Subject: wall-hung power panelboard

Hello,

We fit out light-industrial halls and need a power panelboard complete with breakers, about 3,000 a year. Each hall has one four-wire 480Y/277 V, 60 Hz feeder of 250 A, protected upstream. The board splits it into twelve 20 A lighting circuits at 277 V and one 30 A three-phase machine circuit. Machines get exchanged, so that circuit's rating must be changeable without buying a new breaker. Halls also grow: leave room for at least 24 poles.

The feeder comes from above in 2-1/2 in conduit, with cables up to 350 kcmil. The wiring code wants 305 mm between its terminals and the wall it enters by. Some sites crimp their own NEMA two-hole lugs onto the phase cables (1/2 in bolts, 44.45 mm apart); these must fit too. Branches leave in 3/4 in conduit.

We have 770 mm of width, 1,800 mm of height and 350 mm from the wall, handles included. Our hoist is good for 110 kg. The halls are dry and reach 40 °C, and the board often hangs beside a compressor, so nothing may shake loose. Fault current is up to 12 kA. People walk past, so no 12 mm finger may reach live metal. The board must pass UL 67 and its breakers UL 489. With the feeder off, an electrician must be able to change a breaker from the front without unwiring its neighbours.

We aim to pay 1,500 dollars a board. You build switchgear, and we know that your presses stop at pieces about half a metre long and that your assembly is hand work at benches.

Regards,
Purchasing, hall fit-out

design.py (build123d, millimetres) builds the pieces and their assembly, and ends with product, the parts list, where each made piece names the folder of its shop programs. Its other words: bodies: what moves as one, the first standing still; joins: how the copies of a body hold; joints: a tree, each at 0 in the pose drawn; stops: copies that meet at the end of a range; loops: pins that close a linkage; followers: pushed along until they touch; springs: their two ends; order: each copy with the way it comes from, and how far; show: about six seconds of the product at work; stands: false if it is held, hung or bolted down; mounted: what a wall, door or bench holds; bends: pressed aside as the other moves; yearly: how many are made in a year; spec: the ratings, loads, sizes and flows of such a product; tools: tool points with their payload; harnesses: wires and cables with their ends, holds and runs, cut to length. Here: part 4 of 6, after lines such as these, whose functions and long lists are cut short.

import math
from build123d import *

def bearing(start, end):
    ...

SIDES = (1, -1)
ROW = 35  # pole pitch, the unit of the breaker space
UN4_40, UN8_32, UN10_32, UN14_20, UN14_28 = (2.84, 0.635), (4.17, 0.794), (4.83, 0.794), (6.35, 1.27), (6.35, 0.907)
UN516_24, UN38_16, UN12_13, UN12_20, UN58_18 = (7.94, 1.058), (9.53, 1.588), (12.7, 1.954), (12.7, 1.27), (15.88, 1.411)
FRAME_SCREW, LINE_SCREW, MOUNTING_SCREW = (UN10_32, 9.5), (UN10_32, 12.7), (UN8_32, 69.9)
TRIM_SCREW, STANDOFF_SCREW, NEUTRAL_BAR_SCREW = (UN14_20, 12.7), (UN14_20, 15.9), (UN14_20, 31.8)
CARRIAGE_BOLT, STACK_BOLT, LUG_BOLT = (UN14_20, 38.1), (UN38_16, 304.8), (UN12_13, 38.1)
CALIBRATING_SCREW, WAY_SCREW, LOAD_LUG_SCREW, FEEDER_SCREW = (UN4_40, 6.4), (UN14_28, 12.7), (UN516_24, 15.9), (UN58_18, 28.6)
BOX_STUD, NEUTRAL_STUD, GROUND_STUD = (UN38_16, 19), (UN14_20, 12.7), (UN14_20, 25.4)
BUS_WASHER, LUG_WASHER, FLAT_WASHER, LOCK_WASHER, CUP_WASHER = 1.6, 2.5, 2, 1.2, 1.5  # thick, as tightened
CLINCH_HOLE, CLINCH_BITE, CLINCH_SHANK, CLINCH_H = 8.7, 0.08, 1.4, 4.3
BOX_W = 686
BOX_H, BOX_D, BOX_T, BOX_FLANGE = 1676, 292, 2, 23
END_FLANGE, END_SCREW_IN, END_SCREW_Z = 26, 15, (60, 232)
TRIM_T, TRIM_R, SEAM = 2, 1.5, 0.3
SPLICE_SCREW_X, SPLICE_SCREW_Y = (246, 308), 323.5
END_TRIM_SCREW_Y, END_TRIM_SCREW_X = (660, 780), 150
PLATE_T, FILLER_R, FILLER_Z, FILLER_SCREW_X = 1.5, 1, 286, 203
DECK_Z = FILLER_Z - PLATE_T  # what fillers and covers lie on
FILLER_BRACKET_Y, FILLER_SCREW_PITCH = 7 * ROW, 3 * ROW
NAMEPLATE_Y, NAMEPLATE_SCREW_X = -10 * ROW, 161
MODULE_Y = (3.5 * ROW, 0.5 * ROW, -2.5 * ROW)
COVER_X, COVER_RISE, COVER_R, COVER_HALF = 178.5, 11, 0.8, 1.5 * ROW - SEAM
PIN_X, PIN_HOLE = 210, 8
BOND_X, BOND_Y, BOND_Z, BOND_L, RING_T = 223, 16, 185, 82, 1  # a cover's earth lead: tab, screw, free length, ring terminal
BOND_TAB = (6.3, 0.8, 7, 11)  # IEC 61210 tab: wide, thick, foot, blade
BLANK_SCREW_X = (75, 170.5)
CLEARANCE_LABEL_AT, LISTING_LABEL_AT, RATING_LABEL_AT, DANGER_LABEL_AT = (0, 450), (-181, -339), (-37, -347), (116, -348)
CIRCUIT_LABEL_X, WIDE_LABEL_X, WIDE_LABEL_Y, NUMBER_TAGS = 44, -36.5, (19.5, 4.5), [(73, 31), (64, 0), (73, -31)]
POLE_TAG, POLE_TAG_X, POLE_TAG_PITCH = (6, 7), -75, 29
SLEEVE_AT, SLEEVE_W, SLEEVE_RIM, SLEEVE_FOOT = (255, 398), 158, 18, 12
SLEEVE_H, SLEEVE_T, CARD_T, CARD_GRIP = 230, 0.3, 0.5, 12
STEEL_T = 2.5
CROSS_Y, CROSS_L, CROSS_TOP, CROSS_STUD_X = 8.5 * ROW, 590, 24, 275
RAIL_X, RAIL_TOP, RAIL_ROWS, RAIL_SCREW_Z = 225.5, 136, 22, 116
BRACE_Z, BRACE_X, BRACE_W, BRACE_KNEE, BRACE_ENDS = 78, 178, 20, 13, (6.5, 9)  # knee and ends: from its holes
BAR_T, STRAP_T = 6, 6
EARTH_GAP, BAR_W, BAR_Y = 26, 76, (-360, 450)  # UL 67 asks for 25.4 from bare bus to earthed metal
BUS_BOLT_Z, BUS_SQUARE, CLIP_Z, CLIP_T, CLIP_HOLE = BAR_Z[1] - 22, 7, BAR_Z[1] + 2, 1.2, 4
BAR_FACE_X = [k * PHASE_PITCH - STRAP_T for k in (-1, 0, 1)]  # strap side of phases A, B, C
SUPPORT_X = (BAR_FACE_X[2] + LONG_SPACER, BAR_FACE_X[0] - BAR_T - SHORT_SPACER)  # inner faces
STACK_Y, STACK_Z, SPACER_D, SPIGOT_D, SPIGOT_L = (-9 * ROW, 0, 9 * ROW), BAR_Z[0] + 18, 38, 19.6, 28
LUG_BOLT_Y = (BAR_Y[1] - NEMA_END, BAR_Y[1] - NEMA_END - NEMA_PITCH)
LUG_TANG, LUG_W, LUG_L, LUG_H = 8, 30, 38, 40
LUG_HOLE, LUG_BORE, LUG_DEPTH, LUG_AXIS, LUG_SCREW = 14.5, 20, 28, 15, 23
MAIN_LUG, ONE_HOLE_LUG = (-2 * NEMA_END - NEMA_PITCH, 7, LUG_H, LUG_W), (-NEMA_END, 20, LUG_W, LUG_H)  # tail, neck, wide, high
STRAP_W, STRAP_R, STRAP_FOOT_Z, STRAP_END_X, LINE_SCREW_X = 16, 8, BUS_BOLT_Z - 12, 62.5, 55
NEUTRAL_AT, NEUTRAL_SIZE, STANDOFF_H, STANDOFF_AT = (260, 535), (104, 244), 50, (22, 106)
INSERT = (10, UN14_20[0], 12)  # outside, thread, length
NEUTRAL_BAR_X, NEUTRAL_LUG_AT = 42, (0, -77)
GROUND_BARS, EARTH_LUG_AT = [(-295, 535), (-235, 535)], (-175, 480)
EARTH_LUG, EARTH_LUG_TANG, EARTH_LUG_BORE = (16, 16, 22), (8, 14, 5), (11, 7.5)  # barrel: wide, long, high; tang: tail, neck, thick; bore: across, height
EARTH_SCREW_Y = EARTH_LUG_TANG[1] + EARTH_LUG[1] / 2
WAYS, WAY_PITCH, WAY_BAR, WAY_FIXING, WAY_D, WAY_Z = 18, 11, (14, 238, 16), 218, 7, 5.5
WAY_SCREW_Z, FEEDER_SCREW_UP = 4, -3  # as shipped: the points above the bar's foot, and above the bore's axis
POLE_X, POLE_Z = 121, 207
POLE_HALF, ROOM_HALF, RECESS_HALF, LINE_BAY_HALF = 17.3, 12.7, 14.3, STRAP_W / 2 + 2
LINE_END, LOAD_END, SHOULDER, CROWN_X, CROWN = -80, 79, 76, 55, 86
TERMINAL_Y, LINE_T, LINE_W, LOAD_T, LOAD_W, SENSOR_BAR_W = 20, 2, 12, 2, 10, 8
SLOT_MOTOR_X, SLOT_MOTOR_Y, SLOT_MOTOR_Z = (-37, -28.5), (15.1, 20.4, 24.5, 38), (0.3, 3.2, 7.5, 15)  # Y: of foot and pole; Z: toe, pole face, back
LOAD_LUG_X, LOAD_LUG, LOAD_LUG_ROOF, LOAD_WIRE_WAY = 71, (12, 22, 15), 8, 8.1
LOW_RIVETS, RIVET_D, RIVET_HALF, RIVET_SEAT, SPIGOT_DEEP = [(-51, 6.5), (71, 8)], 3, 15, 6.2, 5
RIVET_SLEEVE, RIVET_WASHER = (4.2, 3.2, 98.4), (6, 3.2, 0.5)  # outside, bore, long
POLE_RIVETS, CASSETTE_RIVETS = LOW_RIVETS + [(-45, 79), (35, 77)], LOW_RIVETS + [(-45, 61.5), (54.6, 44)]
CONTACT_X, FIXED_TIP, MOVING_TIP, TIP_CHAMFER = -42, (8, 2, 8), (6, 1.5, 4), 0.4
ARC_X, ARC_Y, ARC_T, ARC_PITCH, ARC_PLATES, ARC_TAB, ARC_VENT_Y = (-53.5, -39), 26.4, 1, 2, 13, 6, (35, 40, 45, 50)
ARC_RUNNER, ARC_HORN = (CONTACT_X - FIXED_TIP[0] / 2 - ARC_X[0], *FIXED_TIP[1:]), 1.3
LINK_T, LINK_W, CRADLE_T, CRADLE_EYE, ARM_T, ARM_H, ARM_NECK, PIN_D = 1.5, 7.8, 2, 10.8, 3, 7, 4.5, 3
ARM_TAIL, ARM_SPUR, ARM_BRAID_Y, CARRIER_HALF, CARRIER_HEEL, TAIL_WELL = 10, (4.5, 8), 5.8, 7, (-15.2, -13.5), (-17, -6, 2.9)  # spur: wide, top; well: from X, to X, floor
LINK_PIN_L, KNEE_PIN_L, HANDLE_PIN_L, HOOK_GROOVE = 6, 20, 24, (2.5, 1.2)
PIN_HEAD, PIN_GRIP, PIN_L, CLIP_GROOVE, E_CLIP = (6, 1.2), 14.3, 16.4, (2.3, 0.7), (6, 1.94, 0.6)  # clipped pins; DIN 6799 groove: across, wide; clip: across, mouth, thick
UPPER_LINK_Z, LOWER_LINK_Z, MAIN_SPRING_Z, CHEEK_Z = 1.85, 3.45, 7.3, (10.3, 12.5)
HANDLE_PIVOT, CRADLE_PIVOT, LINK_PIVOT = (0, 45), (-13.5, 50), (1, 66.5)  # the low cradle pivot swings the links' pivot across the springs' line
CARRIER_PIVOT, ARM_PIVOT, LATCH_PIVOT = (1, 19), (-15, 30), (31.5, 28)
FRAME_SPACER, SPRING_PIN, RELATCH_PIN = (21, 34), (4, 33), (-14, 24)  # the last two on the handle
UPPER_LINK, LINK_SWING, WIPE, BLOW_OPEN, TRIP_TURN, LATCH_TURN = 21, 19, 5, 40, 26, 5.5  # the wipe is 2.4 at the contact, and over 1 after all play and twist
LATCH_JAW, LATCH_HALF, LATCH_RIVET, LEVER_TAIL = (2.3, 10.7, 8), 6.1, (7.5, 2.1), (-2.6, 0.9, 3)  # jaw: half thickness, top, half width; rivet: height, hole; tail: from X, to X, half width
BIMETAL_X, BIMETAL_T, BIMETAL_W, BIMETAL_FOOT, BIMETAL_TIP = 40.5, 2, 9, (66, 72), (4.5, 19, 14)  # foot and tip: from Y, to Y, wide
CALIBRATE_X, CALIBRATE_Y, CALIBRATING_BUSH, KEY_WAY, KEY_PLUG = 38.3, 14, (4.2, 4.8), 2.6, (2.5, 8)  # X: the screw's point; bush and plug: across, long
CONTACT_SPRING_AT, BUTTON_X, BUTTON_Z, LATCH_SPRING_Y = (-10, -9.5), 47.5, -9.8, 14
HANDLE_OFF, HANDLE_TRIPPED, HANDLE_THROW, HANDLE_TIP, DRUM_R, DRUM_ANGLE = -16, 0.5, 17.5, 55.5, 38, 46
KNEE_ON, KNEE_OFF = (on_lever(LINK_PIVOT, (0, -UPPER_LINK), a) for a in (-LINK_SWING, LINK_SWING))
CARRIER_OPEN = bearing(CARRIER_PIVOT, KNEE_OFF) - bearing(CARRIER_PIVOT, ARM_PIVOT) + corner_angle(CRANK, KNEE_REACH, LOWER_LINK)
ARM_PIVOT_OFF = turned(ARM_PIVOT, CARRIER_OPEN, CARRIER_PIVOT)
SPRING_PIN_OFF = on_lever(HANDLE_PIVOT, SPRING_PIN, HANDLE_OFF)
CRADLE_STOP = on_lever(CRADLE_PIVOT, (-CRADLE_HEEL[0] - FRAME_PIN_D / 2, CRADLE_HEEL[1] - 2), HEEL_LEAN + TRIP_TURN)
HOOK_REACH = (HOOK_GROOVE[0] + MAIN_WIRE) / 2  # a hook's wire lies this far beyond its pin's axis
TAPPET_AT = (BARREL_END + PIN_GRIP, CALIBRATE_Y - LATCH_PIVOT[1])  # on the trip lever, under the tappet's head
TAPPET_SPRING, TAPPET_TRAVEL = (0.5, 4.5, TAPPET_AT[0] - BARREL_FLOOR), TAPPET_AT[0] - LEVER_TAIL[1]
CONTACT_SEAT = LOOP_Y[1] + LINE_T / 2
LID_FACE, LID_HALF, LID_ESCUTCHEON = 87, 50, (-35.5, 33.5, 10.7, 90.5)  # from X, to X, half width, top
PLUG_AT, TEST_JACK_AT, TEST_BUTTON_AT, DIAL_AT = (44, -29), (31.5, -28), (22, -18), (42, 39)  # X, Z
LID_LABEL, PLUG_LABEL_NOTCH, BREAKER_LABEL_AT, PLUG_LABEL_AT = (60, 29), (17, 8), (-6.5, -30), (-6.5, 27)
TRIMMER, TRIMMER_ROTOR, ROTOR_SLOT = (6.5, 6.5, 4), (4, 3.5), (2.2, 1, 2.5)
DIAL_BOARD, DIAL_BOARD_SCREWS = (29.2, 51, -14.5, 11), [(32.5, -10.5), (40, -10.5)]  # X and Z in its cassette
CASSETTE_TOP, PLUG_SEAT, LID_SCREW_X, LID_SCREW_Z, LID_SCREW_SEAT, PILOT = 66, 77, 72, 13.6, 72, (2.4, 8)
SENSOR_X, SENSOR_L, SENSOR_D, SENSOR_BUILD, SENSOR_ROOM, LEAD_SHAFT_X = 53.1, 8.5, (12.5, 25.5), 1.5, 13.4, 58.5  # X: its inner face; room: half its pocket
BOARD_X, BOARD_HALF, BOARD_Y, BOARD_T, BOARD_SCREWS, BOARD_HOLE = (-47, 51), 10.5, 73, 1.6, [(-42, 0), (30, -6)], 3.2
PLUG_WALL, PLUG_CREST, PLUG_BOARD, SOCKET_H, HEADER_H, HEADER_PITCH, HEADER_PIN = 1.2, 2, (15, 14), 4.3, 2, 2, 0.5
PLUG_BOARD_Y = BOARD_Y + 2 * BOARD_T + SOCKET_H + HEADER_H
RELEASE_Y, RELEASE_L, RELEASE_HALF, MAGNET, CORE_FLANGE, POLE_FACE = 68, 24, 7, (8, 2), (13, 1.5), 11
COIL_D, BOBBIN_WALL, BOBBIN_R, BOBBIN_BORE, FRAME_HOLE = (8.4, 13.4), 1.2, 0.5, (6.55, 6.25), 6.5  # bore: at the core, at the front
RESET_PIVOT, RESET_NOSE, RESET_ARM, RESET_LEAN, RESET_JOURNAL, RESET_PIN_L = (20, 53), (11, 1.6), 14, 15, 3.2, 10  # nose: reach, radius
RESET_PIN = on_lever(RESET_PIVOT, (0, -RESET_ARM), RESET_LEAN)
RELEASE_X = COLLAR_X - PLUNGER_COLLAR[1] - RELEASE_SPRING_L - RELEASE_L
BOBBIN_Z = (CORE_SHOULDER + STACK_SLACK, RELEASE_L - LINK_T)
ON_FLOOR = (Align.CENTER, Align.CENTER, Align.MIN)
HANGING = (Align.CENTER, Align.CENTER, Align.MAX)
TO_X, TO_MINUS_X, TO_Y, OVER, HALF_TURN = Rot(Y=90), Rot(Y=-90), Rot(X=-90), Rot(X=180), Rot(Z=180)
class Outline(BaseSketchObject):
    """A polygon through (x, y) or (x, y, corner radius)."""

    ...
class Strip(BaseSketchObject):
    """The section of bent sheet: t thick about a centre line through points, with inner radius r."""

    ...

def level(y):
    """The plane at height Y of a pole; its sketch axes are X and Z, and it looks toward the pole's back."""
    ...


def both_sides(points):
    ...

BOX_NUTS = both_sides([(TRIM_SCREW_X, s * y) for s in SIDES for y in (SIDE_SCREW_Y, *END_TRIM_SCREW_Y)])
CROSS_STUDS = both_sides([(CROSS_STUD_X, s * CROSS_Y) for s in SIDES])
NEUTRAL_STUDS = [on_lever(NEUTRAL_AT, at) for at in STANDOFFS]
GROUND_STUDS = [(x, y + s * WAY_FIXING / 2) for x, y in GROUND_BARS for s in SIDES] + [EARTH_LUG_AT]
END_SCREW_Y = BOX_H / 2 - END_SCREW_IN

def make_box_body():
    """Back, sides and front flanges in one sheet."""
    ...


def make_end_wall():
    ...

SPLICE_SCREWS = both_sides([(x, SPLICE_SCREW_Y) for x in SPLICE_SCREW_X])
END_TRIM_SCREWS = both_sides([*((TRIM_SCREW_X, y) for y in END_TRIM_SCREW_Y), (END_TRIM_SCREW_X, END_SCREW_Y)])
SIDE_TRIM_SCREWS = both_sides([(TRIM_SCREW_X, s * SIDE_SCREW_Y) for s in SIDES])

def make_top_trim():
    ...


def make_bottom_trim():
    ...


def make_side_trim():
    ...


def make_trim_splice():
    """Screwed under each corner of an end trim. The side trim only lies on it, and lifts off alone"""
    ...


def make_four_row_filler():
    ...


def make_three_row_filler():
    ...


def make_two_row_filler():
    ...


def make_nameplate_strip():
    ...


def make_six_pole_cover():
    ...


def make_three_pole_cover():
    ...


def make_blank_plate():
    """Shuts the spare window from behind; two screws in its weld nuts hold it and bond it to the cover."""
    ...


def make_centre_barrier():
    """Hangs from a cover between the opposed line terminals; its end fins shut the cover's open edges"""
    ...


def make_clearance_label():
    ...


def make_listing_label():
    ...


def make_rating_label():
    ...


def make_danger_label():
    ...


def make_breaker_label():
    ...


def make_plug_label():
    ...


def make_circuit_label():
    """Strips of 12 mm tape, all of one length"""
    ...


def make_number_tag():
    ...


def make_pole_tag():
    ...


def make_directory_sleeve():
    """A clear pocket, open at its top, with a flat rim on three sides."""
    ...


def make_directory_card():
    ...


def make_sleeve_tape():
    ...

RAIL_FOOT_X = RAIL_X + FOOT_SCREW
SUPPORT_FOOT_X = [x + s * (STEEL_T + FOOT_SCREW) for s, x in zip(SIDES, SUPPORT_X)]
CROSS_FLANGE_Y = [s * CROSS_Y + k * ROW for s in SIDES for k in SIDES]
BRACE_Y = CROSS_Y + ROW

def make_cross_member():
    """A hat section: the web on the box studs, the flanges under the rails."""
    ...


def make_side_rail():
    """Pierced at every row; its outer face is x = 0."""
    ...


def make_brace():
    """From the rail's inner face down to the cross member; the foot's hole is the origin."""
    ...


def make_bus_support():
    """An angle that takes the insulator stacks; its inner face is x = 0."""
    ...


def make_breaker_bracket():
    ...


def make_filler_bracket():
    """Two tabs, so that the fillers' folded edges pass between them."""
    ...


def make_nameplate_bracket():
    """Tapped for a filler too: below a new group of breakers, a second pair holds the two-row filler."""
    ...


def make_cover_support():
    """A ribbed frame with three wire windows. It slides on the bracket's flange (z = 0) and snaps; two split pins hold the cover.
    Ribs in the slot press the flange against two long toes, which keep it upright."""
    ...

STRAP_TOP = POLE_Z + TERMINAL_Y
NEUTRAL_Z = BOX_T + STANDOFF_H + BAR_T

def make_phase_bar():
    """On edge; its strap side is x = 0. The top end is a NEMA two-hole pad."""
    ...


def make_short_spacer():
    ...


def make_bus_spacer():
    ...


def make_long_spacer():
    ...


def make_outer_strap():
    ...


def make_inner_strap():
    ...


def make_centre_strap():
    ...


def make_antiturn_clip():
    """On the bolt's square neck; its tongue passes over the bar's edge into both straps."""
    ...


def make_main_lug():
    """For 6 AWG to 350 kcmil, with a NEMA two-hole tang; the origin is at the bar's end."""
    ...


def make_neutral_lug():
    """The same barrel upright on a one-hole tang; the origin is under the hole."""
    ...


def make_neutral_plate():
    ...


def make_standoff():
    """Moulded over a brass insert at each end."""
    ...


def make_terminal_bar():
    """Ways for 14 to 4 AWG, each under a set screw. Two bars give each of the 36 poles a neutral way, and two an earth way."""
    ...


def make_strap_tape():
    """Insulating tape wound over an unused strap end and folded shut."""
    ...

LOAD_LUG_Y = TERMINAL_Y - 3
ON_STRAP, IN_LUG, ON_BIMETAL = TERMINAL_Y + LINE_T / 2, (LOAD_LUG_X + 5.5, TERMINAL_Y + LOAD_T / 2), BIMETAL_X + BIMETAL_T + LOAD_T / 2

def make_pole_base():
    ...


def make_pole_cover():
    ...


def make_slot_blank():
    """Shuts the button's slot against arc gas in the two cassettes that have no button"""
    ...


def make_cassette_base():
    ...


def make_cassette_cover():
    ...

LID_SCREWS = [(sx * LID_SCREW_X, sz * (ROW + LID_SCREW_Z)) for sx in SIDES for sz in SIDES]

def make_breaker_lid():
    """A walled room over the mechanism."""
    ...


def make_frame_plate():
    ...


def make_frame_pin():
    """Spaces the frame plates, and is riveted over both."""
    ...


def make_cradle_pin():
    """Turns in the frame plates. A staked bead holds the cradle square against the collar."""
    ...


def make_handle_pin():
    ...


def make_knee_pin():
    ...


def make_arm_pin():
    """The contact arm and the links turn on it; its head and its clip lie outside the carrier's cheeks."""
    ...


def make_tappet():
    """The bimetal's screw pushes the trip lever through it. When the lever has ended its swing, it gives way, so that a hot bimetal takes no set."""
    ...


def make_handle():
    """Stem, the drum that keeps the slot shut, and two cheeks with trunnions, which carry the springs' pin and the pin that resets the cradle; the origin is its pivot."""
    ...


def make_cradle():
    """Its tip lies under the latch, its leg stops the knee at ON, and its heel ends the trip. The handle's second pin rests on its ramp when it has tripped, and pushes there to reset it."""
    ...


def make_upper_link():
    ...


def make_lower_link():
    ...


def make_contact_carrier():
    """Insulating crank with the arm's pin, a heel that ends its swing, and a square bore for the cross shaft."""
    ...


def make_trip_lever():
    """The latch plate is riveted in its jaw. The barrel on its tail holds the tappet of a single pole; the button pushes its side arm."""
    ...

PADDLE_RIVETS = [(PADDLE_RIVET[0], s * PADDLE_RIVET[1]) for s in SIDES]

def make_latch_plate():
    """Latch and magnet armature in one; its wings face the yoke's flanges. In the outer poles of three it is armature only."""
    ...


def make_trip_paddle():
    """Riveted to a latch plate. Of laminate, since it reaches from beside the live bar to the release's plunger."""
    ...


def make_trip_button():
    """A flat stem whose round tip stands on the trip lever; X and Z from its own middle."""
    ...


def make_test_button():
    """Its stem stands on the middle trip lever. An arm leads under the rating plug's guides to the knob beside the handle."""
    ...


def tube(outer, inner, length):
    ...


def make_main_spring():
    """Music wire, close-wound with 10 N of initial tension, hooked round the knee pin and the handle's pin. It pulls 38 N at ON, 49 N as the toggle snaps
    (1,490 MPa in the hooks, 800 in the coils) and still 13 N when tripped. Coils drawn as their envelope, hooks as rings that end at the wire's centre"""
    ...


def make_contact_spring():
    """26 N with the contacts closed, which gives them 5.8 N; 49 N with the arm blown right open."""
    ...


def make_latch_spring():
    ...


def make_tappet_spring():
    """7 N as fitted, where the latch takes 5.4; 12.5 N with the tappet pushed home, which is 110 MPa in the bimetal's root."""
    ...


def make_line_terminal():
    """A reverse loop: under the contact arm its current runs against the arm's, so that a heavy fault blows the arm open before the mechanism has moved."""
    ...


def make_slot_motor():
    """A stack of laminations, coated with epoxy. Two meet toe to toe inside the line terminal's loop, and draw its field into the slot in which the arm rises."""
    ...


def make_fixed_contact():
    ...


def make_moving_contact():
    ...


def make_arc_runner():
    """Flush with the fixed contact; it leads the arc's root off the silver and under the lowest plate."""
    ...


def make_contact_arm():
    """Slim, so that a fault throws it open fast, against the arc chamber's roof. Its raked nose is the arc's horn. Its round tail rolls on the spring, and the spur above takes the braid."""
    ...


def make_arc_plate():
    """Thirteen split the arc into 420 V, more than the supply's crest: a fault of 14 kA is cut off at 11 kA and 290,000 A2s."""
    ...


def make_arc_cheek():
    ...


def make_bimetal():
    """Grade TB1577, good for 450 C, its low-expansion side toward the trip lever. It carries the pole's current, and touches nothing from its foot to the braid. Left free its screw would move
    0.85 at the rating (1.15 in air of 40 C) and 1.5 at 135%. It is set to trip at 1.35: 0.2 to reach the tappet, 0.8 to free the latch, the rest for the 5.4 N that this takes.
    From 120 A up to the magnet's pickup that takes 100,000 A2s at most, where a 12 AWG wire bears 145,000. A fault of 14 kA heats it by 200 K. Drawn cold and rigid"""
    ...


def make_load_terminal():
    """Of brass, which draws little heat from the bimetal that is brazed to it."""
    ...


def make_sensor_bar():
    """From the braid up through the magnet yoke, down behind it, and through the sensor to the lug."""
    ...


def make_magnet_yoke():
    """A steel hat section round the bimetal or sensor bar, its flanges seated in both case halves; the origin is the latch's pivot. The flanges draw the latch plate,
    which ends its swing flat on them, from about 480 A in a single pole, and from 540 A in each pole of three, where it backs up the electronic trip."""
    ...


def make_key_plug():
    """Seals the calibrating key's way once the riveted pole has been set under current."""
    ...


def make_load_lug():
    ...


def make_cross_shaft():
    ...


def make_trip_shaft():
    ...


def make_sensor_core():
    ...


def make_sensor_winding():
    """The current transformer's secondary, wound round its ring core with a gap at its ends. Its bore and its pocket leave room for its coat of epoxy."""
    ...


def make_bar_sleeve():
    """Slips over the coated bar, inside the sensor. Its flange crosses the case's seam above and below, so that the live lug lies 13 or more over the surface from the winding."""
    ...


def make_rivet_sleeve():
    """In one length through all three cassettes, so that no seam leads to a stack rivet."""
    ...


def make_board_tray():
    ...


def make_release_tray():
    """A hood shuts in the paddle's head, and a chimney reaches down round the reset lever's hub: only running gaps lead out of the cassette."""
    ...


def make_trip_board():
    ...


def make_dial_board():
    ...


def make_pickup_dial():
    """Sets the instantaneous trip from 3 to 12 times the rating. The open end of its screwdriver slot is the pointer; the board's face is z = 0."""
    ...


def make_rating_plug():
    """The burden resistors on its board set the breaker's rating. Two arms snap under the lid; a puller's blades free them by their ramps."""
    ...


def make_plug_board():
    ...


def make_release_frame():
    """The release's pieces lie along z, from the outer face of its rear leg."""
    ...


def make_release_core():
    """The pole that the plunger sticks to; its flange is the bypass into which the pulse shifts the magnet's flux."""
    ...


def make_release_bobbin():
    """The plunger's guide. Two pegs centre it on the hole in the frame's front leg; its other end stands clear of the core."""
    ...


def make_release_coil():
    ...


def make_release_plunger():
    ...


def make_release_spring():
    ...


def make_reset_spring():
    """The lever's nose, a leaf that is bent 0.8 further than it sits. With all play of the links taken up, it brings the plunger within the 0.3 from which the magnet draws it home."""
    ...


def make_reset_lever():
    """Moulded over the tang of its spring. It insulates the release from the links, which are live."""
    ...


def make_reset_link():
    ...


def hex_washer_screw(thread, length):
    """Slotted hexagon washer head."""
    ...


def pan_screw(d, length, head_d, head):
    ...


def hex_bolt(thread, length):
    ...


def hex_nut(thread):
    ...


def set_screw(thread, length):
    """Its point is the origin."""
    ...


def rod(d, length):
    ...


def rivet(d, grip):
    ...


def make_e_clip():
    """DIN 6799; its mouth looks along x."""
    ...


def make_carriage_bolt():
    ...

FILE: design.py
def make_clinch_nut():
    with BuildPart() as nut:
        Cylinder(11 / 2, CLINCH_H, align=ON_FLOOR)
        Cylinder((CLINCH_HOLE + CLINCH_BITE) / 2, CLINCH_SHANK, align=HANGING)
        Hole(UN14_20[0] / 2)
    return nut.part


def make_earth_lug():
    """For the feeder's earth wire; the origin is under its hole."""
    (wide, length, high), (tail, neck, thick), (bore, axis) = EARTH_LUG, EARTH_LUG_TANG, EARTH_LUG_BORE
    with BuildPart() as lug:
        with BuildSketch(Plane.YZ):
            Outline((-tail, 0), (neck + length, 0), (neck + length, high, 1), (neck, high, 1), (neck, thick, 1), (-tail, thick, 1))
        extrude(amount=wide / 2, both=True)
        Hole(WAY_D / 2)
        with Locations(level(neck + length) * Pos(0, axis)):
            Hole(bore / 2, length)
        with Locations((0, EARTH_SCREW_Y, high)):
            Hole(UN12_20[0] / 2, high - axis)
    return lug.part


def make_earth_tab():
    """Its foot lies under z = 0, its blade hangs at x = 0."""
    wide, thick, foot, blade = BOND_TAB
    with BuildPart() as tab:
        with BuildSketch(Plane.XZ):
            Strip([(-foot, -thick / 2), (0, -thick / 2), (0, -blade)], thick)
        extrude(amount=wide / 2, both=True)
        chamfer(tab.edges().filter_by(Axis.X).group_by(Axis.Z)[0], thick)
    return tab.part


def make_plug_header():
    """The body that holds two by two pins; the board's face is z = 0."""
    with BuildPart() as header:
        with BuildSketch(Plane.XY.offset(HEADER_PIN)):
            Rectangle(2 * HEADER_PITCH, 2 * HEADER_PITCH)
            with GridLocations(HEADER_PITCH, HEADER_PITCH, 2, 2):
                Rectangle(HEADER_PIN, HEADER_PIN, mode=Mode.SUBTRACT)
        extrude(amount=HEADER_H - HEADER_PIN)
    return header.part


def make_header_contact():
    """A square pin with its solder foot."""
    with BuildPart() as pin:
        with BuildSketch(Plane.XZ):
            Strip([(0, HEADER_H + 3.6), (0, HEADER_PIN / 2), (2.5, HEADER_PIN / 2)], HEADER_PIN, 0.1)
        extrude(amount=HEADER_PIN / 2, both=True)
    return pin.part


def make_plug_socket():
    with BuildPart() as socket:
        Box(2 * HEADER_PITCH + 0.4, 2 * HEADER_PITCH, SOCKET_H, align=ON_FLOOR)
        with Locations((0, 0, SOCKET_H)), GridLocations(HEADER_PITCH, HEADER_PITCH, 2, 2):
            Box(HEADER_PIN, HEADER_PIN, SOCKET_H - 0.4, align=HANGING, mode=Mode.SUBTRACT)
    return socket.part


def make_trimmer_body():
    with BuildPart() as body:
        Box(*TRIMMER, align=ON_FLOOR)
        with Locations((0, 0, TRIMMER[2])):
            Hole(TRIMMER_ROTOR[0] / 2 + 0.05, TRIMMER_ROTOR[1])
    return body.part


def make_trimmer_rotor():
    with BuildPart() as rotor, Locations((0, 0, TRIMMER[2])):
        Cylinder(TRIMMER_ROTOR[0] / 2, TRIMMER_ROTOR[1], align=HANGING)
        Box(*ROTOR_SLOT, align=HANGING, mode=Mode.SUBTRACT)
    return rotor.part


def clinch_stud(thread, length):
    """Its ribbed head is pressed flush into the sheet; only the part within the hole is drawn"""
    d = thread[0]
    with BuildPart() as stud:
        Cylinder(d / 2, length, align=ON_FLOOR)
        Cylinder((d + CLINCH_BITE) / 2, BOX_T, align=ON_FLOOR)
    return stud.part


# ---------------------------------------------------------------- places

BOTH = (Location(), HALF_TURN)  # right and left, or top and bottom
MODULES = [Pos(Y=y) for y in MODULE_Y]
BAYS = [module * turn for module in MODULES for turn in BOTH]
FILLED_BAYS = BAYS[:4] + BAYS[5:]
JOINTS = [Pos(x, y + (1 - phase) * ROW, BUS_BOLT_Z) for y in MODULE_Y for phase, x in enumerate(BAR_FACE_X)]  # rows run A, B, C downward
MAIN_LUGS = [Pos(x, BAR_Y[1], BUS_BOLT_Z) * TO_X for x in BAR_FACE_X]
NEUTRAL = Pos(*NEUTRAL_AT, NEUTRAL_Z)
NEUTRAL_LUG = NEUTRAL * Pos(*NEUTRAL_LUG_AT)
LUG_BOLTS = [Pos(x + LUG_TANG, y, BUS_BOLT_Z) * TO_X for x in BAR_FACE_X for y in LUG_BOLT_Y] + [NEUTRAL_LUG * Pos(Z=LUG_TANG)]
TERMINAL_BARS = [NEUTRAL * Pos(X=s * NEUTRAL_BAR_X) for s in SIDES] + [Pos(x, y, BOX_T) for x, y in GROUND_BARS]
NEUTRAL_BAR_HOLES = [at * Pos(Y=s * WAY_FIXING / 2) for at in TERMINAL_BARS[:2] for s in SIDES]
EARTH = Pos(*EARTH_LUG_AT, BOX_T)
GROUND_NUTS = [Pos(x, y, BOX_T + WAY_BAR[2]) for x, y in GROUND_STUDS[:-1]] + [EARTH * Pos(Z=EARTH_LUG_TANG[2])]
BUS_NUTS = {"straps": [at * Pos(X=2 * STRAP_T) * TO_X for at in JOINTS], "neutral bar": [at * Pos(Z=-BAR_T) * OVER for at in NEUTRAL_BAR_HOLES]}
FILLER_BRACKETS = [Pos(Y=s * FILLER_BRACKET_Y) * turn for s in SIDES for turn in BOTH]
NAMEPLATE_BRACKETS = [Pos(Y=NAMEPLATE_Y) * turn for turn in BOTH]
BRACES = [turn * Pos(Y=s * BRACE_Y) for turn in BOTH for s in SIDES]
SPLICES = [Pos(sx * sum(SPLICE_SCREW_X) / 2, sy * SPLICE_SCREW_Y, BOX_D) * turn for sy, turn in zip(SIDES, BOTH) for sx in SIDES]
TRIM_Z, COVER_Z = BOX_D + TRIM_T, FILLER_Z + COVER_RISE


def pole_place(y, turn):
    return Pos(Y=y) * turn * Pos(POLE_X, 0, POLE_Z) * Rot(X=90)


SINGLES = [pole_place(y + k * ROW, turn) for y in MODULE_Y[:2] for k in (1, 0, -1) for turn in BOTH]
THREE_POLE = pole_place(MODULE_Y[2], HALF_TURN)
CASSETTES = [THREE_POLE * Pos(Z=k * ROW) for k in (0, -1, 1)]  # with the mechanism, the board, the release
POLES, MECHANISMS = SINGLES + CASSETTES, SINGLES + [THREE_POLE]

# Within a pole, at OFF
HANDLE = Pos(*HANDLE_PIVOT) * Rot(Z=HANDLE_OFF)
CARRIER = Pos(*CARRIER_PIVOT) * Rot(Z=CARRIER_OPEN)
ARM = Pos(*ARM_PIVOT_OFF) * Rot(Z=CARRIER_OPEN + WIPE)
LEVER = Pos(*LATCH_PIVOT)
SIDE_PLATE_Z = ROOM_HALF + LINK_T / 2
TAPPET = LEVER * Pos(*TAPPET_AT) * TO_X
IN_GROOVE = Pos(Z=-PIN_GRIP - E_CLIP[2])
SENSOR = Pos(SENSOR_X + SENSOR_BUILD, IN_LUG[1]) * TO_X * Rot(Z=90)
RELEASE = CASSETTES[2] * Pos(RELEASE_X, RELEASE_Y) * TO_X
PLUG = THREE_POLE * Pos(PLUG_AT[0], PLUG_SEAT, PLUG_AT[1]) * TO_Y
HEADER = PLUG * Pos(Z=PLUG_BOARD_Y - BOARD_T - PLUG_SEAT) * OVER
DIAL = THREE_POLE * Pos(DIAL_AT[0], BOARD_Y + BOARD_T, DIAL_AT[1]) * TO_Y
RESET_LEVER = CASSETTES[2] * Pos(*RESET_PIVOT) * Rot(Z=RESET_LEAN)
FACE = THREE_POLE * Pos(Y=LID_FACE) * TO_Y
PAIR = (-1, 1)  # base side first


def rail_screws(places, pitch):
    return [at * Pos(RAIL_X + STEEL_T, s * pitch / 2, RAIL_SCREW_Z) * TO_X for at in places for s in SIDES]


FRAME_SCREWS = {
    "supports": [Pos(x, y, CROSS_TOP + STEEL_T) for x in SUPPORT_FOOT_X for y in CROSS_FLANGE_Y],
    "rails": [Pos(s * RAIL_FOOT_X, y, CROSS_TOP + STEEL_T) for s in SIDES for y in CROSS_FLANGE_Y],
    "brace feet": [at * Pos(BRACE_X, 0, CROSS_TOP + STEEL_T) for at in BRACES],
    "brace heads": [at * Pos(RAIL_X, 0, BRACE_Z) * TO_X for at in BRACES],
    "breaker brackets": rail_screws(BAYS, 2 * ROW),
    "filler brackets": rail_screws(FILLER_BRACKETS, FILLER_SCREW_PITCH) + rail_screws(NAMEPLATE_BRACKETS, ROW),
    "end walls": [turn * Pos(BOX_W / 2, s * END_SCREW_Y, z) * TO_X for turn in BOTH for s in SIDES for z in END_SCREW_Z],
    "blank": [Pos(x, MODULE_Y[2], COVER_Z) for x in BLANK_SCREW_X],
    "fillers": [at * Pos(FILLER_SCREW_X, s * FILLER_SCREW_PITCH / 2, FILLER_Z) for at in FILLER_BRACKETS for s in SIDES],
    "earth leads": [at * Pos(RAIL_X + STEEL_T + RING_T, BOND_Y, BOND_Z) * TO_X for at in MODULES],
}
NAMEPLATE_SCREWS = both_sides([(NAMEPLATE_SCREW_X, NAMEPLATE_Y - ROW / 2)])
TRIM_SCREWS = {
    "nameplate": [Pos(x, y, FILLER_Z) for x, y in NAMEPLATE_SCREWS],
    "side trims": [Pos(x, y, TRIM_Z) for x, y in SIDE_TRIM_SCREWS],
    "end trims": [turn * Pos(x, y, TRIM_Z) for turn in BOTH for x, y in END_TRIM_SCREWS],
    **{f"splices {n}": [turn * Pos(x, y, TRIM_Z) for x, y in SPLICE_SCREWS] for n, turn in enumerate(BOTH, 1)},
}
CLINCH_NUTS = {
    "Box body-1": [Pos(x, y, BOX_D - BOX_T) * OVER for x, y in BOX_NUTS],
    **{f"End wall-{n}": [turn * Pos(s * END_TRIM_SCREW_X, END_SCREW_Y, BOX_D - BOX_T) * OVER for s in SIDES] for n, turn in enumerate(BOTH, 1)},
    **{f"Trim splice-{n}": [at * Pos(x - sum(SPLICE_SCREW_X) / 2, 0, -TRIM_T) * OVER for x in SPLICE_SCREW_X] for n, at in enumerate(SPLICES, 1)},
    **{f"Nameplate bracket-{n}": [Pos(x, y, DECK_Z - STEEL_T) * OVER] for n, (x, y) in enumerate(NAMEPLATE_SCREWS, 1)},
}

CIRCUIT_LABELS = {
    **{f"Six-pole cover-{n}": [at * Pos(s * CIRCUIT_LABEL_X, k * ROW, COVER_Z) for k in (1, 0, -1) for s in SIDES] for n, at in enumerate(MODULES[:2], 1)},
    "Three-pole cover-1": [MODULES[2] * Pos(WIDE_LABEL_X, y, COVER_Z) for y in WIDE_LABEL_Y],
}
FRAME_NUTS = {"studs": [Pos(x, y, BOX_T + STEEL_T) for x, y in CROSS_STUDS], "stack nuts": [Pos(SUPPORT_X[1] - STEEL_T, y, STACK_Z) * TO_MINUS_X for y in STACK_Y]}
FLAT_WASHERS = {**FRAME_NUTS, "stack heads": [Pos(SUPPORT_X[0] + STEEL_T, y, STACK_Z) * TO_X for y in STACK_Y]}
FEEDER_SCREWS = ([at * Pos(LUG_H / 2 - LUG_AXIS - FEEDER_SCREW_UP, MAIN_LUG[1] + LUG_SCREW, LUG_W / 2) * TO_MINUS_X for at in MAIN_LUGS]
                 + [NEUTRAL_LUG * Pos(0, ONE_HOLE_LUG[1] + LUG_SCREW, LUG_AXIS + FEEDER_SCREW_UP)])


def all_of(sets):
    return [at for places in sets.values() for at in places]


if __name__ == "__main__":
    end_wall = make_end_wall()
    side_trim = make_side_trim()
    trim_splice = make_trim_splice()
    six_pole_cover = make_six_pole_cover()
    centre_barrier = make_centre_barrier()
    circuit_label = make_circuit_label()
    number_tag = make_number_tag()
    pole_tag = make_pole_tag()
    sleeve_tape = make_sleeve_tape()
    cross_member = make_cross_member()
    side_rail = make_side_rail()
    brace = make_brace()
    bus_support = make_bus_support()
    breaker_bracket = make_breaker_bracket()
    filler_bracket = make_filler_bracket()
    nameplate_bracket = make_nameplate_bracket()
    cover_support = make_cover_support()
    phase_bar = make_phase_bar()
    short_spacer = make_short_spacer()
    bus_spacer = make_bus_spacer()
    long_spacer = make_long_spacer()
    outer_strap = make_outer_strap()
    inner_strap = make_inner_strap()
    centre_strap = make_centre_strap()
    antiturn_clip = make_antiturn_clip()
    strap_tape = make_strap_tape()
    main_lug = make_main_lug()
    standoff = make_standoff()
    terminal_bar = make_terminal_bar()
    pole_base = make_pole_base()
    pole_cover = make_pole_cover()
    cassette_base = make_cassette_base()
    cassette_cover = make_cassette_cover()
    slot_blank = make_slot_blank()
    frame_plate = make_frame_plate()
    frame_pin = make_frame_pin()
    handle = make_handle()
    handle_pin = make_handle_pin()
    cradle = make_cradle()
    cradle_pin = make_cradle_pin()
    link_pin = rod(PIN_D, LINK_PIN_L)
    upper_link = make_upper_link()
    knee_pin = make_knee_pin()
    lower_link = make_lower_link()
    main_spring = make_main_spring()
    contact_carrier = make_contact_carrier()
    arm_pin = make_arm_pin()
    e_clip = make_e_clip()
    contact_spring = make_contact_spring()
    contact_arm = make_contact_arm()
    moving_contact = make_moving_contact()
    line_terminal = make_line_terminal()
    slot_motor = make_slot_motor()
    fixed_contact = make_fixed_contact()
    arc_plate = make_arc_plate()
    arc_cheek = make_arc_cheek()
    arc_runner = make_arc_runner()
    bimetal = make_bimetal()
    load_terminal = make_load_terminal()
    magnet_yoke = make_magnet_yoke()
    load_lug = make_load_lug()
    load_lug_screw = set_screw(*LOAD_LUG_SCREW)
    trip_lever = make_trip_lever()
    tappet = make_tappet()
    tappet_spring = make_tappet_spring()
    latch_plate = make_latch_plate()
    latch_spring = make_latch_spring()
    calibrating_bush = tube(CALIBRATING_BUSH[0] + CLINCH_BITE, UN4_40[0], CALIBRATING_BUSH[1])
    calibrating_screw = set_screw(*CALIBRATING_SCREW)
    key_plug = make_key_plug()
    trip_button = make_trip_button()
    pole_rivet = rivet(RIVET_D, 2 * RIVET_HALF)
    stack_rivet = rivet(RIVET_D, 2 * (ROW + RIVET_HALF))
    rivet_sleeve = make_rivet_sleeve()
    rivet_washer = tube(*RIVET_WASHER)
    latch_rivet = rivet(2, 2 * LATCH_JAW[0])
    paddle_rivet = rivet(2, 2 * LINK_T)
    sensor_bar = make_sensor_bar()
    sensor_core = make_sensor_core()
    sensor_winding = make_sensor_winding()
    bar_sleeve = make_bar_sleeve()
    header_contact = make_header_contact()
    reset_link = make_reset_link()
    board_screw = pan_screw(2.9, 8, 5.5, 2.4)
    lid_screw = pan_screw(2.9, 13, 5.5, 2.4)
    frame_screw = hex_washer_screw(*FRAME_SCREW)
    blank_nut = hex_nut(UN10_32)
    earth_tab = make_earth_tab()
    trim_screw = hex_washer_screw(*TRIM_SCREW)
    clinch_nut = make_clinch_nut()
    barrier_screw = pan_screw(4.8, 13, 9.1, 4)
    line_screw = hex_washer_screw(*LINE_SCREW)
    lock_washer = tube(8.5, 5, LOCK_WASHER)
    mounting_screw = pan_screw(UN8_32[0], MOUNTING_SCREW[1], 7.8, 3)
    cup_washer = tube(8.6, 4.4, CUP_WASHER)
    carriage_bolt = make_carriage_bolt()
    bus_washer = tube(15.9, 6.7, BUS_WASHER)
    bus_nut = hex_nut(UN14_20)
    lug_bolt = hex_bolt(*LUG_BOLT)
    lug_washer = tube(27, 13.5, LUG_WASHER)
    lug_nut = hex_nut(UN12_13)
    feeder_screw = set_screw(*FEEDER_SCREW)
    stack_bolt = hex_bolt(*STACK_BOLT)
    flat_washer = tube(20.6, 10.3, FLAT_WASHER)
    frame_nut = hex_nut(UN38_16)
    box_stud = clinch_stud(*BOX_STUD)
    neutral_stud = clinch_stud(*NEUTRAL_STUD)
    ground_stud = clinch_stud(*GROUND_STUD)
    ground_nut = hex_nut(UN14_20)
    standoff_insert = tube(*INSERT)
    standoff_screw = hex_washer_screw(*STANDOFF_SCREW)
    neutral_bar_screw = hex_washer_screw(*NEUTRAL_BAR_SCREW)
    way_screw = set_screw(*WAY_SCREW)

    assembly = Compound(children=[
        Location() * make_box_body(),  # Box body-1
        *[turn * Pos(Y=BOX_H / 2) * end_wall for turn in BOTH],  # End wall
        Pos(Z=BOX_D) * make_top_trim(),  # Top trim-1
        Pos(Z=BOX_D) * HALF_TURN * make_bottom_trim(),  # Bottom trim-1
        *[turn * Pos(Z=BOX_D) * side_trim for turn in BOTH],  # Side trim
        *[at * trim_splice for at in SPLICES],  # Trim splice
        Pos(0, FILLER_BRACKET_Y, DECK_Z) * make_four_row_filler(),  # Four-row filler-1
        Pos(0, FILLER_SCREW_PITCH / 2 - FILLER_BRACKET_Y, DECK_Z) * make_three_row_filler(),  # Three-row filler-1
        Pos(0, -FILLER_SCREW_PITCH / 2 - FILLER_BRACKET_Y, DECK_Z) * make_two_row_filler(),  # Two-row filler-1
        Pos(0, NAMEPLATE_Y, DECK_Z) * make_nameplate_strip(),  # Nameplate strip-1
        *[at * Pos(Z=DECK_Z) * six_pole_cover for at in MODULES[:2]],  # Six-pole cover
        MODULES[2] * Pos(Z=DECK_Z) * make_three_pole_cover(),  # Three-pole cover-1
        MODULES[2] * Pos(Z=COVER_Z - PLATE_T) * make_blank_plate(),  # Blank plate-1
        *[at * Pos(Z=COVER_Z - PLATE_T) * centre_barrier for at in MODULES],  # Centre barrier
        Pos(*CLEARANCE_LABEL_AT, TRIM_Z) * make_clearance_label(),  # Clearance label-1
        Pos(*LISTING_LABEL_AT, FILLER_Z) * make_listing_label(),  # Listing label-1
        Pos(*RATING_LABEL_AT, FILLER_Z) * make_rating_label(),  # Rating label-1
        Pos(*DANGER_LABEL_AT, FILLER_Z) * make_danger_label(),  # Danger label-1
        *[at * circuit_label for at in all_of(CIRCUIT_LABELS)],  # Circuit label
        *[MODULES[2] * Pos(x, y, COVER_Z) * number_tag for x, y in NUMBER_TAGS],  # Number tag
        *[MODULES[2] * Pos(POLE_TAG_X, k * POLE_TAG_PITCH, COVER_Z) * pole_tag for k in (1, 0, -1)],  # Pole tag
        Pos(*SLEEVE_AT, TRIM_Z) * make_directory_sleeve(),  # Directory sleeve-1
        Pos(*SLEEVE_AT, TRIM_Z) * make_directory_card(),  # Directory card-1
        *[Pos(*SLEEVE_AT, TRIM_Z) * Pos(s * (SLEEVE_W - SLEEVE_RIM) / 2, 0, SLEEVE_T) * sleeve_tape for s in SIDES],  # Sleeve tape
        *[Pos(0, s * CROSS_Y, BOX_T) * cross_member for s in SIDES],  # Cross member
        *[turn * Pos(RAIL_X, 0, CROSS_TOP) * side_rail for turn in BOTH],  # Side rail
        *[at * Pos(BRACE_X, 0, CROSS_TOP) * brace for at in BRACES],  # Brace
        *[Pos(x, 0, CROSS_TOP) * turn * bus_support for x, turn in zip(SUPPORT_X, BOTH)],  # Bus support
        *[at * Pos(RAIL_X, 0, POLE_Z) * breaker_bracket for at in BAYS],  # Breaker bracket
        *[at * Pos(RAIL_X, 0, DECK_Z) * filler_bracket for at in FILLER_BRACKETS],  # Filler bracket
        *[at * Pos(RAIL_X, 0, DECK_Z) * nameplate_bracket for at in NAMEPLATE_BRACKETS],  # Nameplate bracket
        *[at * Pos(PIN_X, 0, POLE_Z) * cover_support for at in BAYS],  # Cover support
        *[Pos(x, 0, 0) * phase_bar for x in BAR_FACE_X],  # Phase bar
        *[Pos(SUPPORT_X[1], y, STACK_Z) * TO_X * short_spacer for y in STACK_Y],  # Short spacer
        *[Pos(x, y, STACK_Z) * TO_X * bus_spacer for x in BAR_FACE_X[:2] for y in STACK_Y],  # Bus spacer
        *[Pos(BAR_FACE_X[2], y, STACK_Z) * TO_X * long_spacer for y in STACK_Y],  # Long spacer
        *[at * Pos(Y=-ROW) * outer_strap for at in BAYS],  # Outer strap
        *[at * Pos(Y=ROW) * inner_strap for at in BAYS],  # Inner strap
        *[at * centre_strap for at in BAYS],  # Centre strap
        *[at * Pos(X=-BAR_T) * antiturn_clip for at in JOINTS],  # Antiturn clip
        *[MODULES[2] * Pos(STRAP_END_X, k * ROW, STRAP_TOP - STRAP_T / 2) * strap_tape for k in (1, 0, -1)],  # Strap tape
        *[at * main_lug for at in MAIN_LUGS],  # Main lug
        NEUTRAL * make_neutral_plate(),  # Neutral plate-1
        NEUTRAL_LUG * make_neutral_lug(),  # Neutral lug-1
        *[Pos(x, y, BOX_T) * standoff for x, y in NEUTRAL_STUDS],  # Standoff
        *[at * terminal_bar for at in TERMINAL_BARS],  # Terminal bar
        *[at * pole_base for at in SINGLES],  # Pole base
        *[at * pole_cover for at in SINGLES],  # Pole cover
        *[at * cassette_base for at in CASSETTES],  # Cassette base
        *[at * cassette_cover for at in CASSETTES],  # Cassette cover
        *[at * slot_blank for at in CASSETTES[1:]],  # Slot blank
        THREE_POLE * make_breaker_lid(),  # Breaker lid-1
        FACE * Pos(*BREAKER_LABEL_AT) * make_breaker_label(),  # Breaker label-1
        FACE * Pos(*PLUG_LABEL_AT) * HALF_TURN * make_plug_label(),  # Plug label-1
        *[at * Pos(Z=s * SIDE_PLATE_Z) * frame_plate for at in MECHANISMS for s in PAIR],  # Frame plate
        *[at * Pos(*p) * frame_pin for at in MECHANISMS for p in (CRADLE_STOP, FRAME_SPACER)],  # Frame pin
        *[at * HANDLE * handle for at in MECHANISMS],  # Handle
        *[at * HANDLE * Pos(*p) * handle_pin for at in MECHANISMS for p in (SPRING_PIN, RELATCH_PIN)],  # Handle pin
        *[at * Pos(*CRADLE_PIVOT) * cradle for at in MECHANISMS],  # Cradle
        *[at * Pos(*CRADLE_PIVOT) * cradle_pin for at in MECHANISMS],  # Cradle pin
        *[at * Pos(*LINK_PIVOT, -LINK_PIN_L / 2) * link_pin for at in MECHANISMS],  # Link pin
        *[at * Pos(*LINK_PIVOT, s * UPPER_LINK_Z) * Rot(Z=bearing(LINK_PIVOT, KNEE_OFF)) * upper_link for at in MECHANISMS for s in PAIR],  # Upper link
        *[at * Pos(*KNEE_OFF) * knee_pin for at in MECHANISMS],  # Knee pin
        *[at * Pos(*KNEE_OFF, s * LOWER_LINK_Z) * Rot(Z=bearing(KNEE_OFF, ARM_PIVOT_OFF)) * lower_link for at in MECHANISMS for s in PAIR],  # Lower link
        *[at * Pos(*KNEE_OFF, s * MAIN_SPRING_Z) * Rot(Z=bearing(KNEE_OFF, SPRING_PIN_OFF)) * Pos(X=-HOOK_REACH) * TO_X * Rot(Z=90) * main_spring for at in MECHANISMS for s in PAIR],  # Main spring
        *[at * CARRIER * contact_carrier for at in POLES],  # Contact carrier
        *[at * Pos(*ARM_PIVOT_OFF, CARRIER_HALF) * arm_pin for at in POLES],  # Arm pin
        *[at * Pos(*ARM_PIVOT_OFF, CARRIER_HALF) * IN_GROOVE * e_clip for at in POLES],  # Arm pin clip
        *[at * CARRIER * Pos(*CONTACT_SPRING_AT) * TO_Y * contact_spring for at in POLES],  # Contact spring
        *[at * ARM * contact_arm for at in POLES],  # Contact arm
        *[at * ARM * Pos(CONTACT_X - ARM_PIVOT[0], -(ARM_H + MOVING_TIP[1]) / 2) * HALF_TURN * moving_contact for at in POLES],  # Moving contact
        *[at * line_terminal for at in POLES],  # Line terminal
        *[at * Pos(X=sum(SLOT_MOTOR_X) / 2) * Rot(Y=turn) * slot_motor for at in POLES for turn in (180, 0)],  # Slot motor
        *[at * Pos(CONTACT_X, CONTACT_SEAT + FIXED_TIP[1] / 2) * fixed_contact for at in POLES],  # Fixed contact
        *[at * Pos(sum(ARC_X) / 2, ARC_Y + k * ARC_PITCH) * arc_plate for at in POLES for k in range(ARC_PLATES)],  # Arc plate
        *[at * Pos(Z=s * SIDE_PLATE_Z) * arc_cheek for at in POLES for s in PAIR],  # Arc cheek
        *[at * Pos(ARC_X[0] + ARC_RUNNER[0] / 2, CONTACT_SEAT + ARC_RUNNER[1] / 2) * arc_runner for at in POLES],  # Arc runner
        *[at * Pos(X=BIMETAL_X) * bimetal for at in SINGLES],  # Bimetal
        *[at * load_terminal for at in SINGLES],  # Load terminal
        *[at * LEVER * Rot(Z=-LATCH_TURN) * magnet_yoke for at in POLES],  # Magnet yoke
        *[at * Pos(LOAD_LUG_X, LOAD_LUG_Y) * load_lug for at in POLES],  # Load lug
        *[at * Pos(LOAD_LUG_X, TERMINAL_Y + LOAD_T) * TO_Y * load_lug_screw for at in POLES],  # Load lug screw
        *[at * LEVER * trip_lever for at in POLES],  # Trip lever
        *[at * TAPPET * tappet for at in SINGLES],  # Tappet
        *[at * TAPPET * Pos(Z=-TAPPET_SPRING[2]) * tappet_spring for at in SINGLES],  # Tappet spring
        *[at * TAPPET * IN_GROOVE * e_clip for at in SINGLES],  # Tappet clip
        *[at * LEVER * latch_plate for at in POLES],  # Latch plate
        *[at * LEVER * Pos(LATCH_JAW[0], LATCH_RIVET[0]) * TO_X * latch_rivet for at in POLES],  # Latch rivet
        *[at * Pos(BUTTON_X, LATCH_SPRING_Y, BUTTON_Z) * TO_Y * latch_spring for at in MECHANISMS],  # Latch spring
        *[at * Pos(BIMETAL_X, CALIBRATE_Y) * TO_X * calibrating_bush for at in SINGLES],  # Calibrating bush
        *[at * Pos(CALIBRATE_X, CALIBRATE_Y) * TO_X * calibrating_screw for at in SINGLES],  # Calibrating screw
        *[at * Pos(LOAD_END - 0.5, CALIBRATE_Y) * TO_MINUS_X * key_plug for at in SINGLES],  # Key plug
        *[at * Pos(BUTTON_X, 0, BUTTON_Z) * trip_button for at in SINGLES],  # Trip button
        *[at * Pos(*p, RIVET_HALF) * pole_rivet for at in SINGLES for p in POLE_RIVETS],  # Pole rivet
        *[THREE_POLE * Pos(*p, ROW + RIVET_HALF) * stack_rivet for p in CASSETTE_RIVETS],  # Stack rivet
        *[THREE_POLE * Pos(*p, -RIVET_SLEEVE[2] / 2) * rivet_sleeve for p in CASSETTE_RIVETS],  # Rivet sleeve
        *[THREE_POLE * Pos(*p) * turn * Pos(Z=-ROW - RIVET_HALF) * rivet_washer for turn in (Location(), OVER) for p in CASSETTE_RIVETS],  # Rivet washer
        THREE_POLE * CARRIER * make_cross_shaft(),  # Cross shaft-1
        THREE_POLE * LEVER * make_trip_shaft(),  # Trip shaft-1
        CASSETTES[2] * LEVER * Pos(X=-LINK_T) * make_trip_paddle(),  # Trip paddle-1
        *[CASSETTES[2] * LEVER * Pos(LINK_T / 2, *p) * TO_X * paddle_rivet for p in PADDLE_RIVETS],  # Paddle rivet
        THREE_POLE * make_test_button(),  # Test button-1
        *[at * sensor_bar for at in CASSETTES],  # Sensor bar
        *[at * SENSOR * sensor_core for at in CASSETTES],  # Sensor core
        *[at * SENSOR * sensor_winding for at in CASSETTES],  # Sensor winding
        *[at * bar_sleeve for at in CASSETTES],  # Bar sleeve
        CASSETTES[1] * make_board_tray(),  # Board tray-1
        CASSETTES[1] * Pos(Y=BOARD_Y) * TO_Y * make_trip_board(),  # Trip board-1
        PLUG * Pos(Z=BOARD_Y + BOARD_T - PLUG_SEAT) * make_plug_socket(),  # Plug socket-1
        PLUG * make_rating_plug(),  # Rating plug-1
        PLUG * Pos(Z=PLUG_BOARD_Y - PLUG_SEAT) * OVER * make_plug_board(),  # Plug board-1
        HEADER * make_plug_header(),  # Plug header-1
        *[HEADER * turn * Pos(HEADER_PITCH / 2, s * HEADER_PITCH / 2) * header_contact for turn in BOTH for s in SIDES],  # Header contact
        CASSETTES[2] * make_release_tray(),  # Release tray-1
        RELEASE * make_release_frame(),  # Release frame-1
        RELEASE * Pos(Z=LINK_T) * rod(*MAGNET),  # Release magnet-1
        RELEASE * make_release_core(),  # Release core-1
        RELEASE * make_release_bobbin(),  # Release bobbin-1
        RELEASE * Pos(Z=BOBBIN_Z[0] + BOBBIN_WALL) * make_release_coil(),  # Release coil-1
        RELEASE * Pos(Z=RELEASE_L) * make_release_spring(),  # Release spring-1
        RELEASE * make_release_plunger(),  # Release plunger-1
        RESET_LEVER * make_reset_lever(),  # Reset lever-1
        RESET_LEVER * make_reset_spring(),  # Reset spring-1
        *[CASSETTES[2] * Pos(*ARM_PIVOT_OFF, s * LOWER_LINK_Z) * Rot(Z=bearing(ARM_PIVOT_OFF, RESET_PIN)) * reset_link for s in PAIR],  # Reset link
        CASSETTES[2] * Pos(*RESET_PIN, -RESET_PIN_L / 2) * rod(PIN_D, RESET_PIN_L),  # Reset pin-1
        CASSETTES[2] * Pos(Y=BOARD_Y) * TO_Y * make_dial_board(),  # Dial board-1
        DIAL * make_trimmer_body(),  # Trimmer body-1
        DIAL * make_trimmer_rotor(),  # Trimmer rotor-1
        DIAL * make_pickup_dial(),  # Pickup dial-1
        *[at * Pos(x, BOARD_Y + BOARD_T, z) * TO_Y * board_screw for at, screws in zip(CASSETTES[1:], (BOARD_SCREWS, DIAL_BOARD_SCREWS)) for x, z in screws],  # Board screw
        *[THREE_POLE * Pos(x, LID_SCREW_SEAT, z) * TO_Y * lid_screw for x, z in LID_SCREWS],  # Lid screw
        *[at * frame_screw for at in all_of(FRAME_SCREWS)],  # Frame screw
        *[at * Pos(Z=-2 * PLATE_T) * OVER * Rot(Z=30) * blank_nut for at in FRAME_SCREWS["blank"]],  # Blank nut
        *[at * Pos(BOND_X, BOND_Y, DECK_Z) * earth_tab for at in MODULES],  # Earth tab
        *[at * trim_screw for at in all_of(TRIM_SCREWS)],  # Trim screw
        *[at * clinch_nut for at in all_of(CLINCH_NUTS)],  # Clinch nut
        *[at * Pos(0, s * ROW, COVER_Z) * barrier_screw for at in MODULES for s in SIDES],  # Barrier screw
        *[at * Pos(LINE_SCREW_X - POLE_X, TERMINAL_Y + LINE_T + LOCK_WASHER) * TO_Y * line_screw for at in POLES],  # Line screw
        *[at * Pos(LINE_SCREW_X - POLE_X, TERMINAL_Y + LINE_T) * TO_Y * lock_washer for at in POLES],  # Lock washer
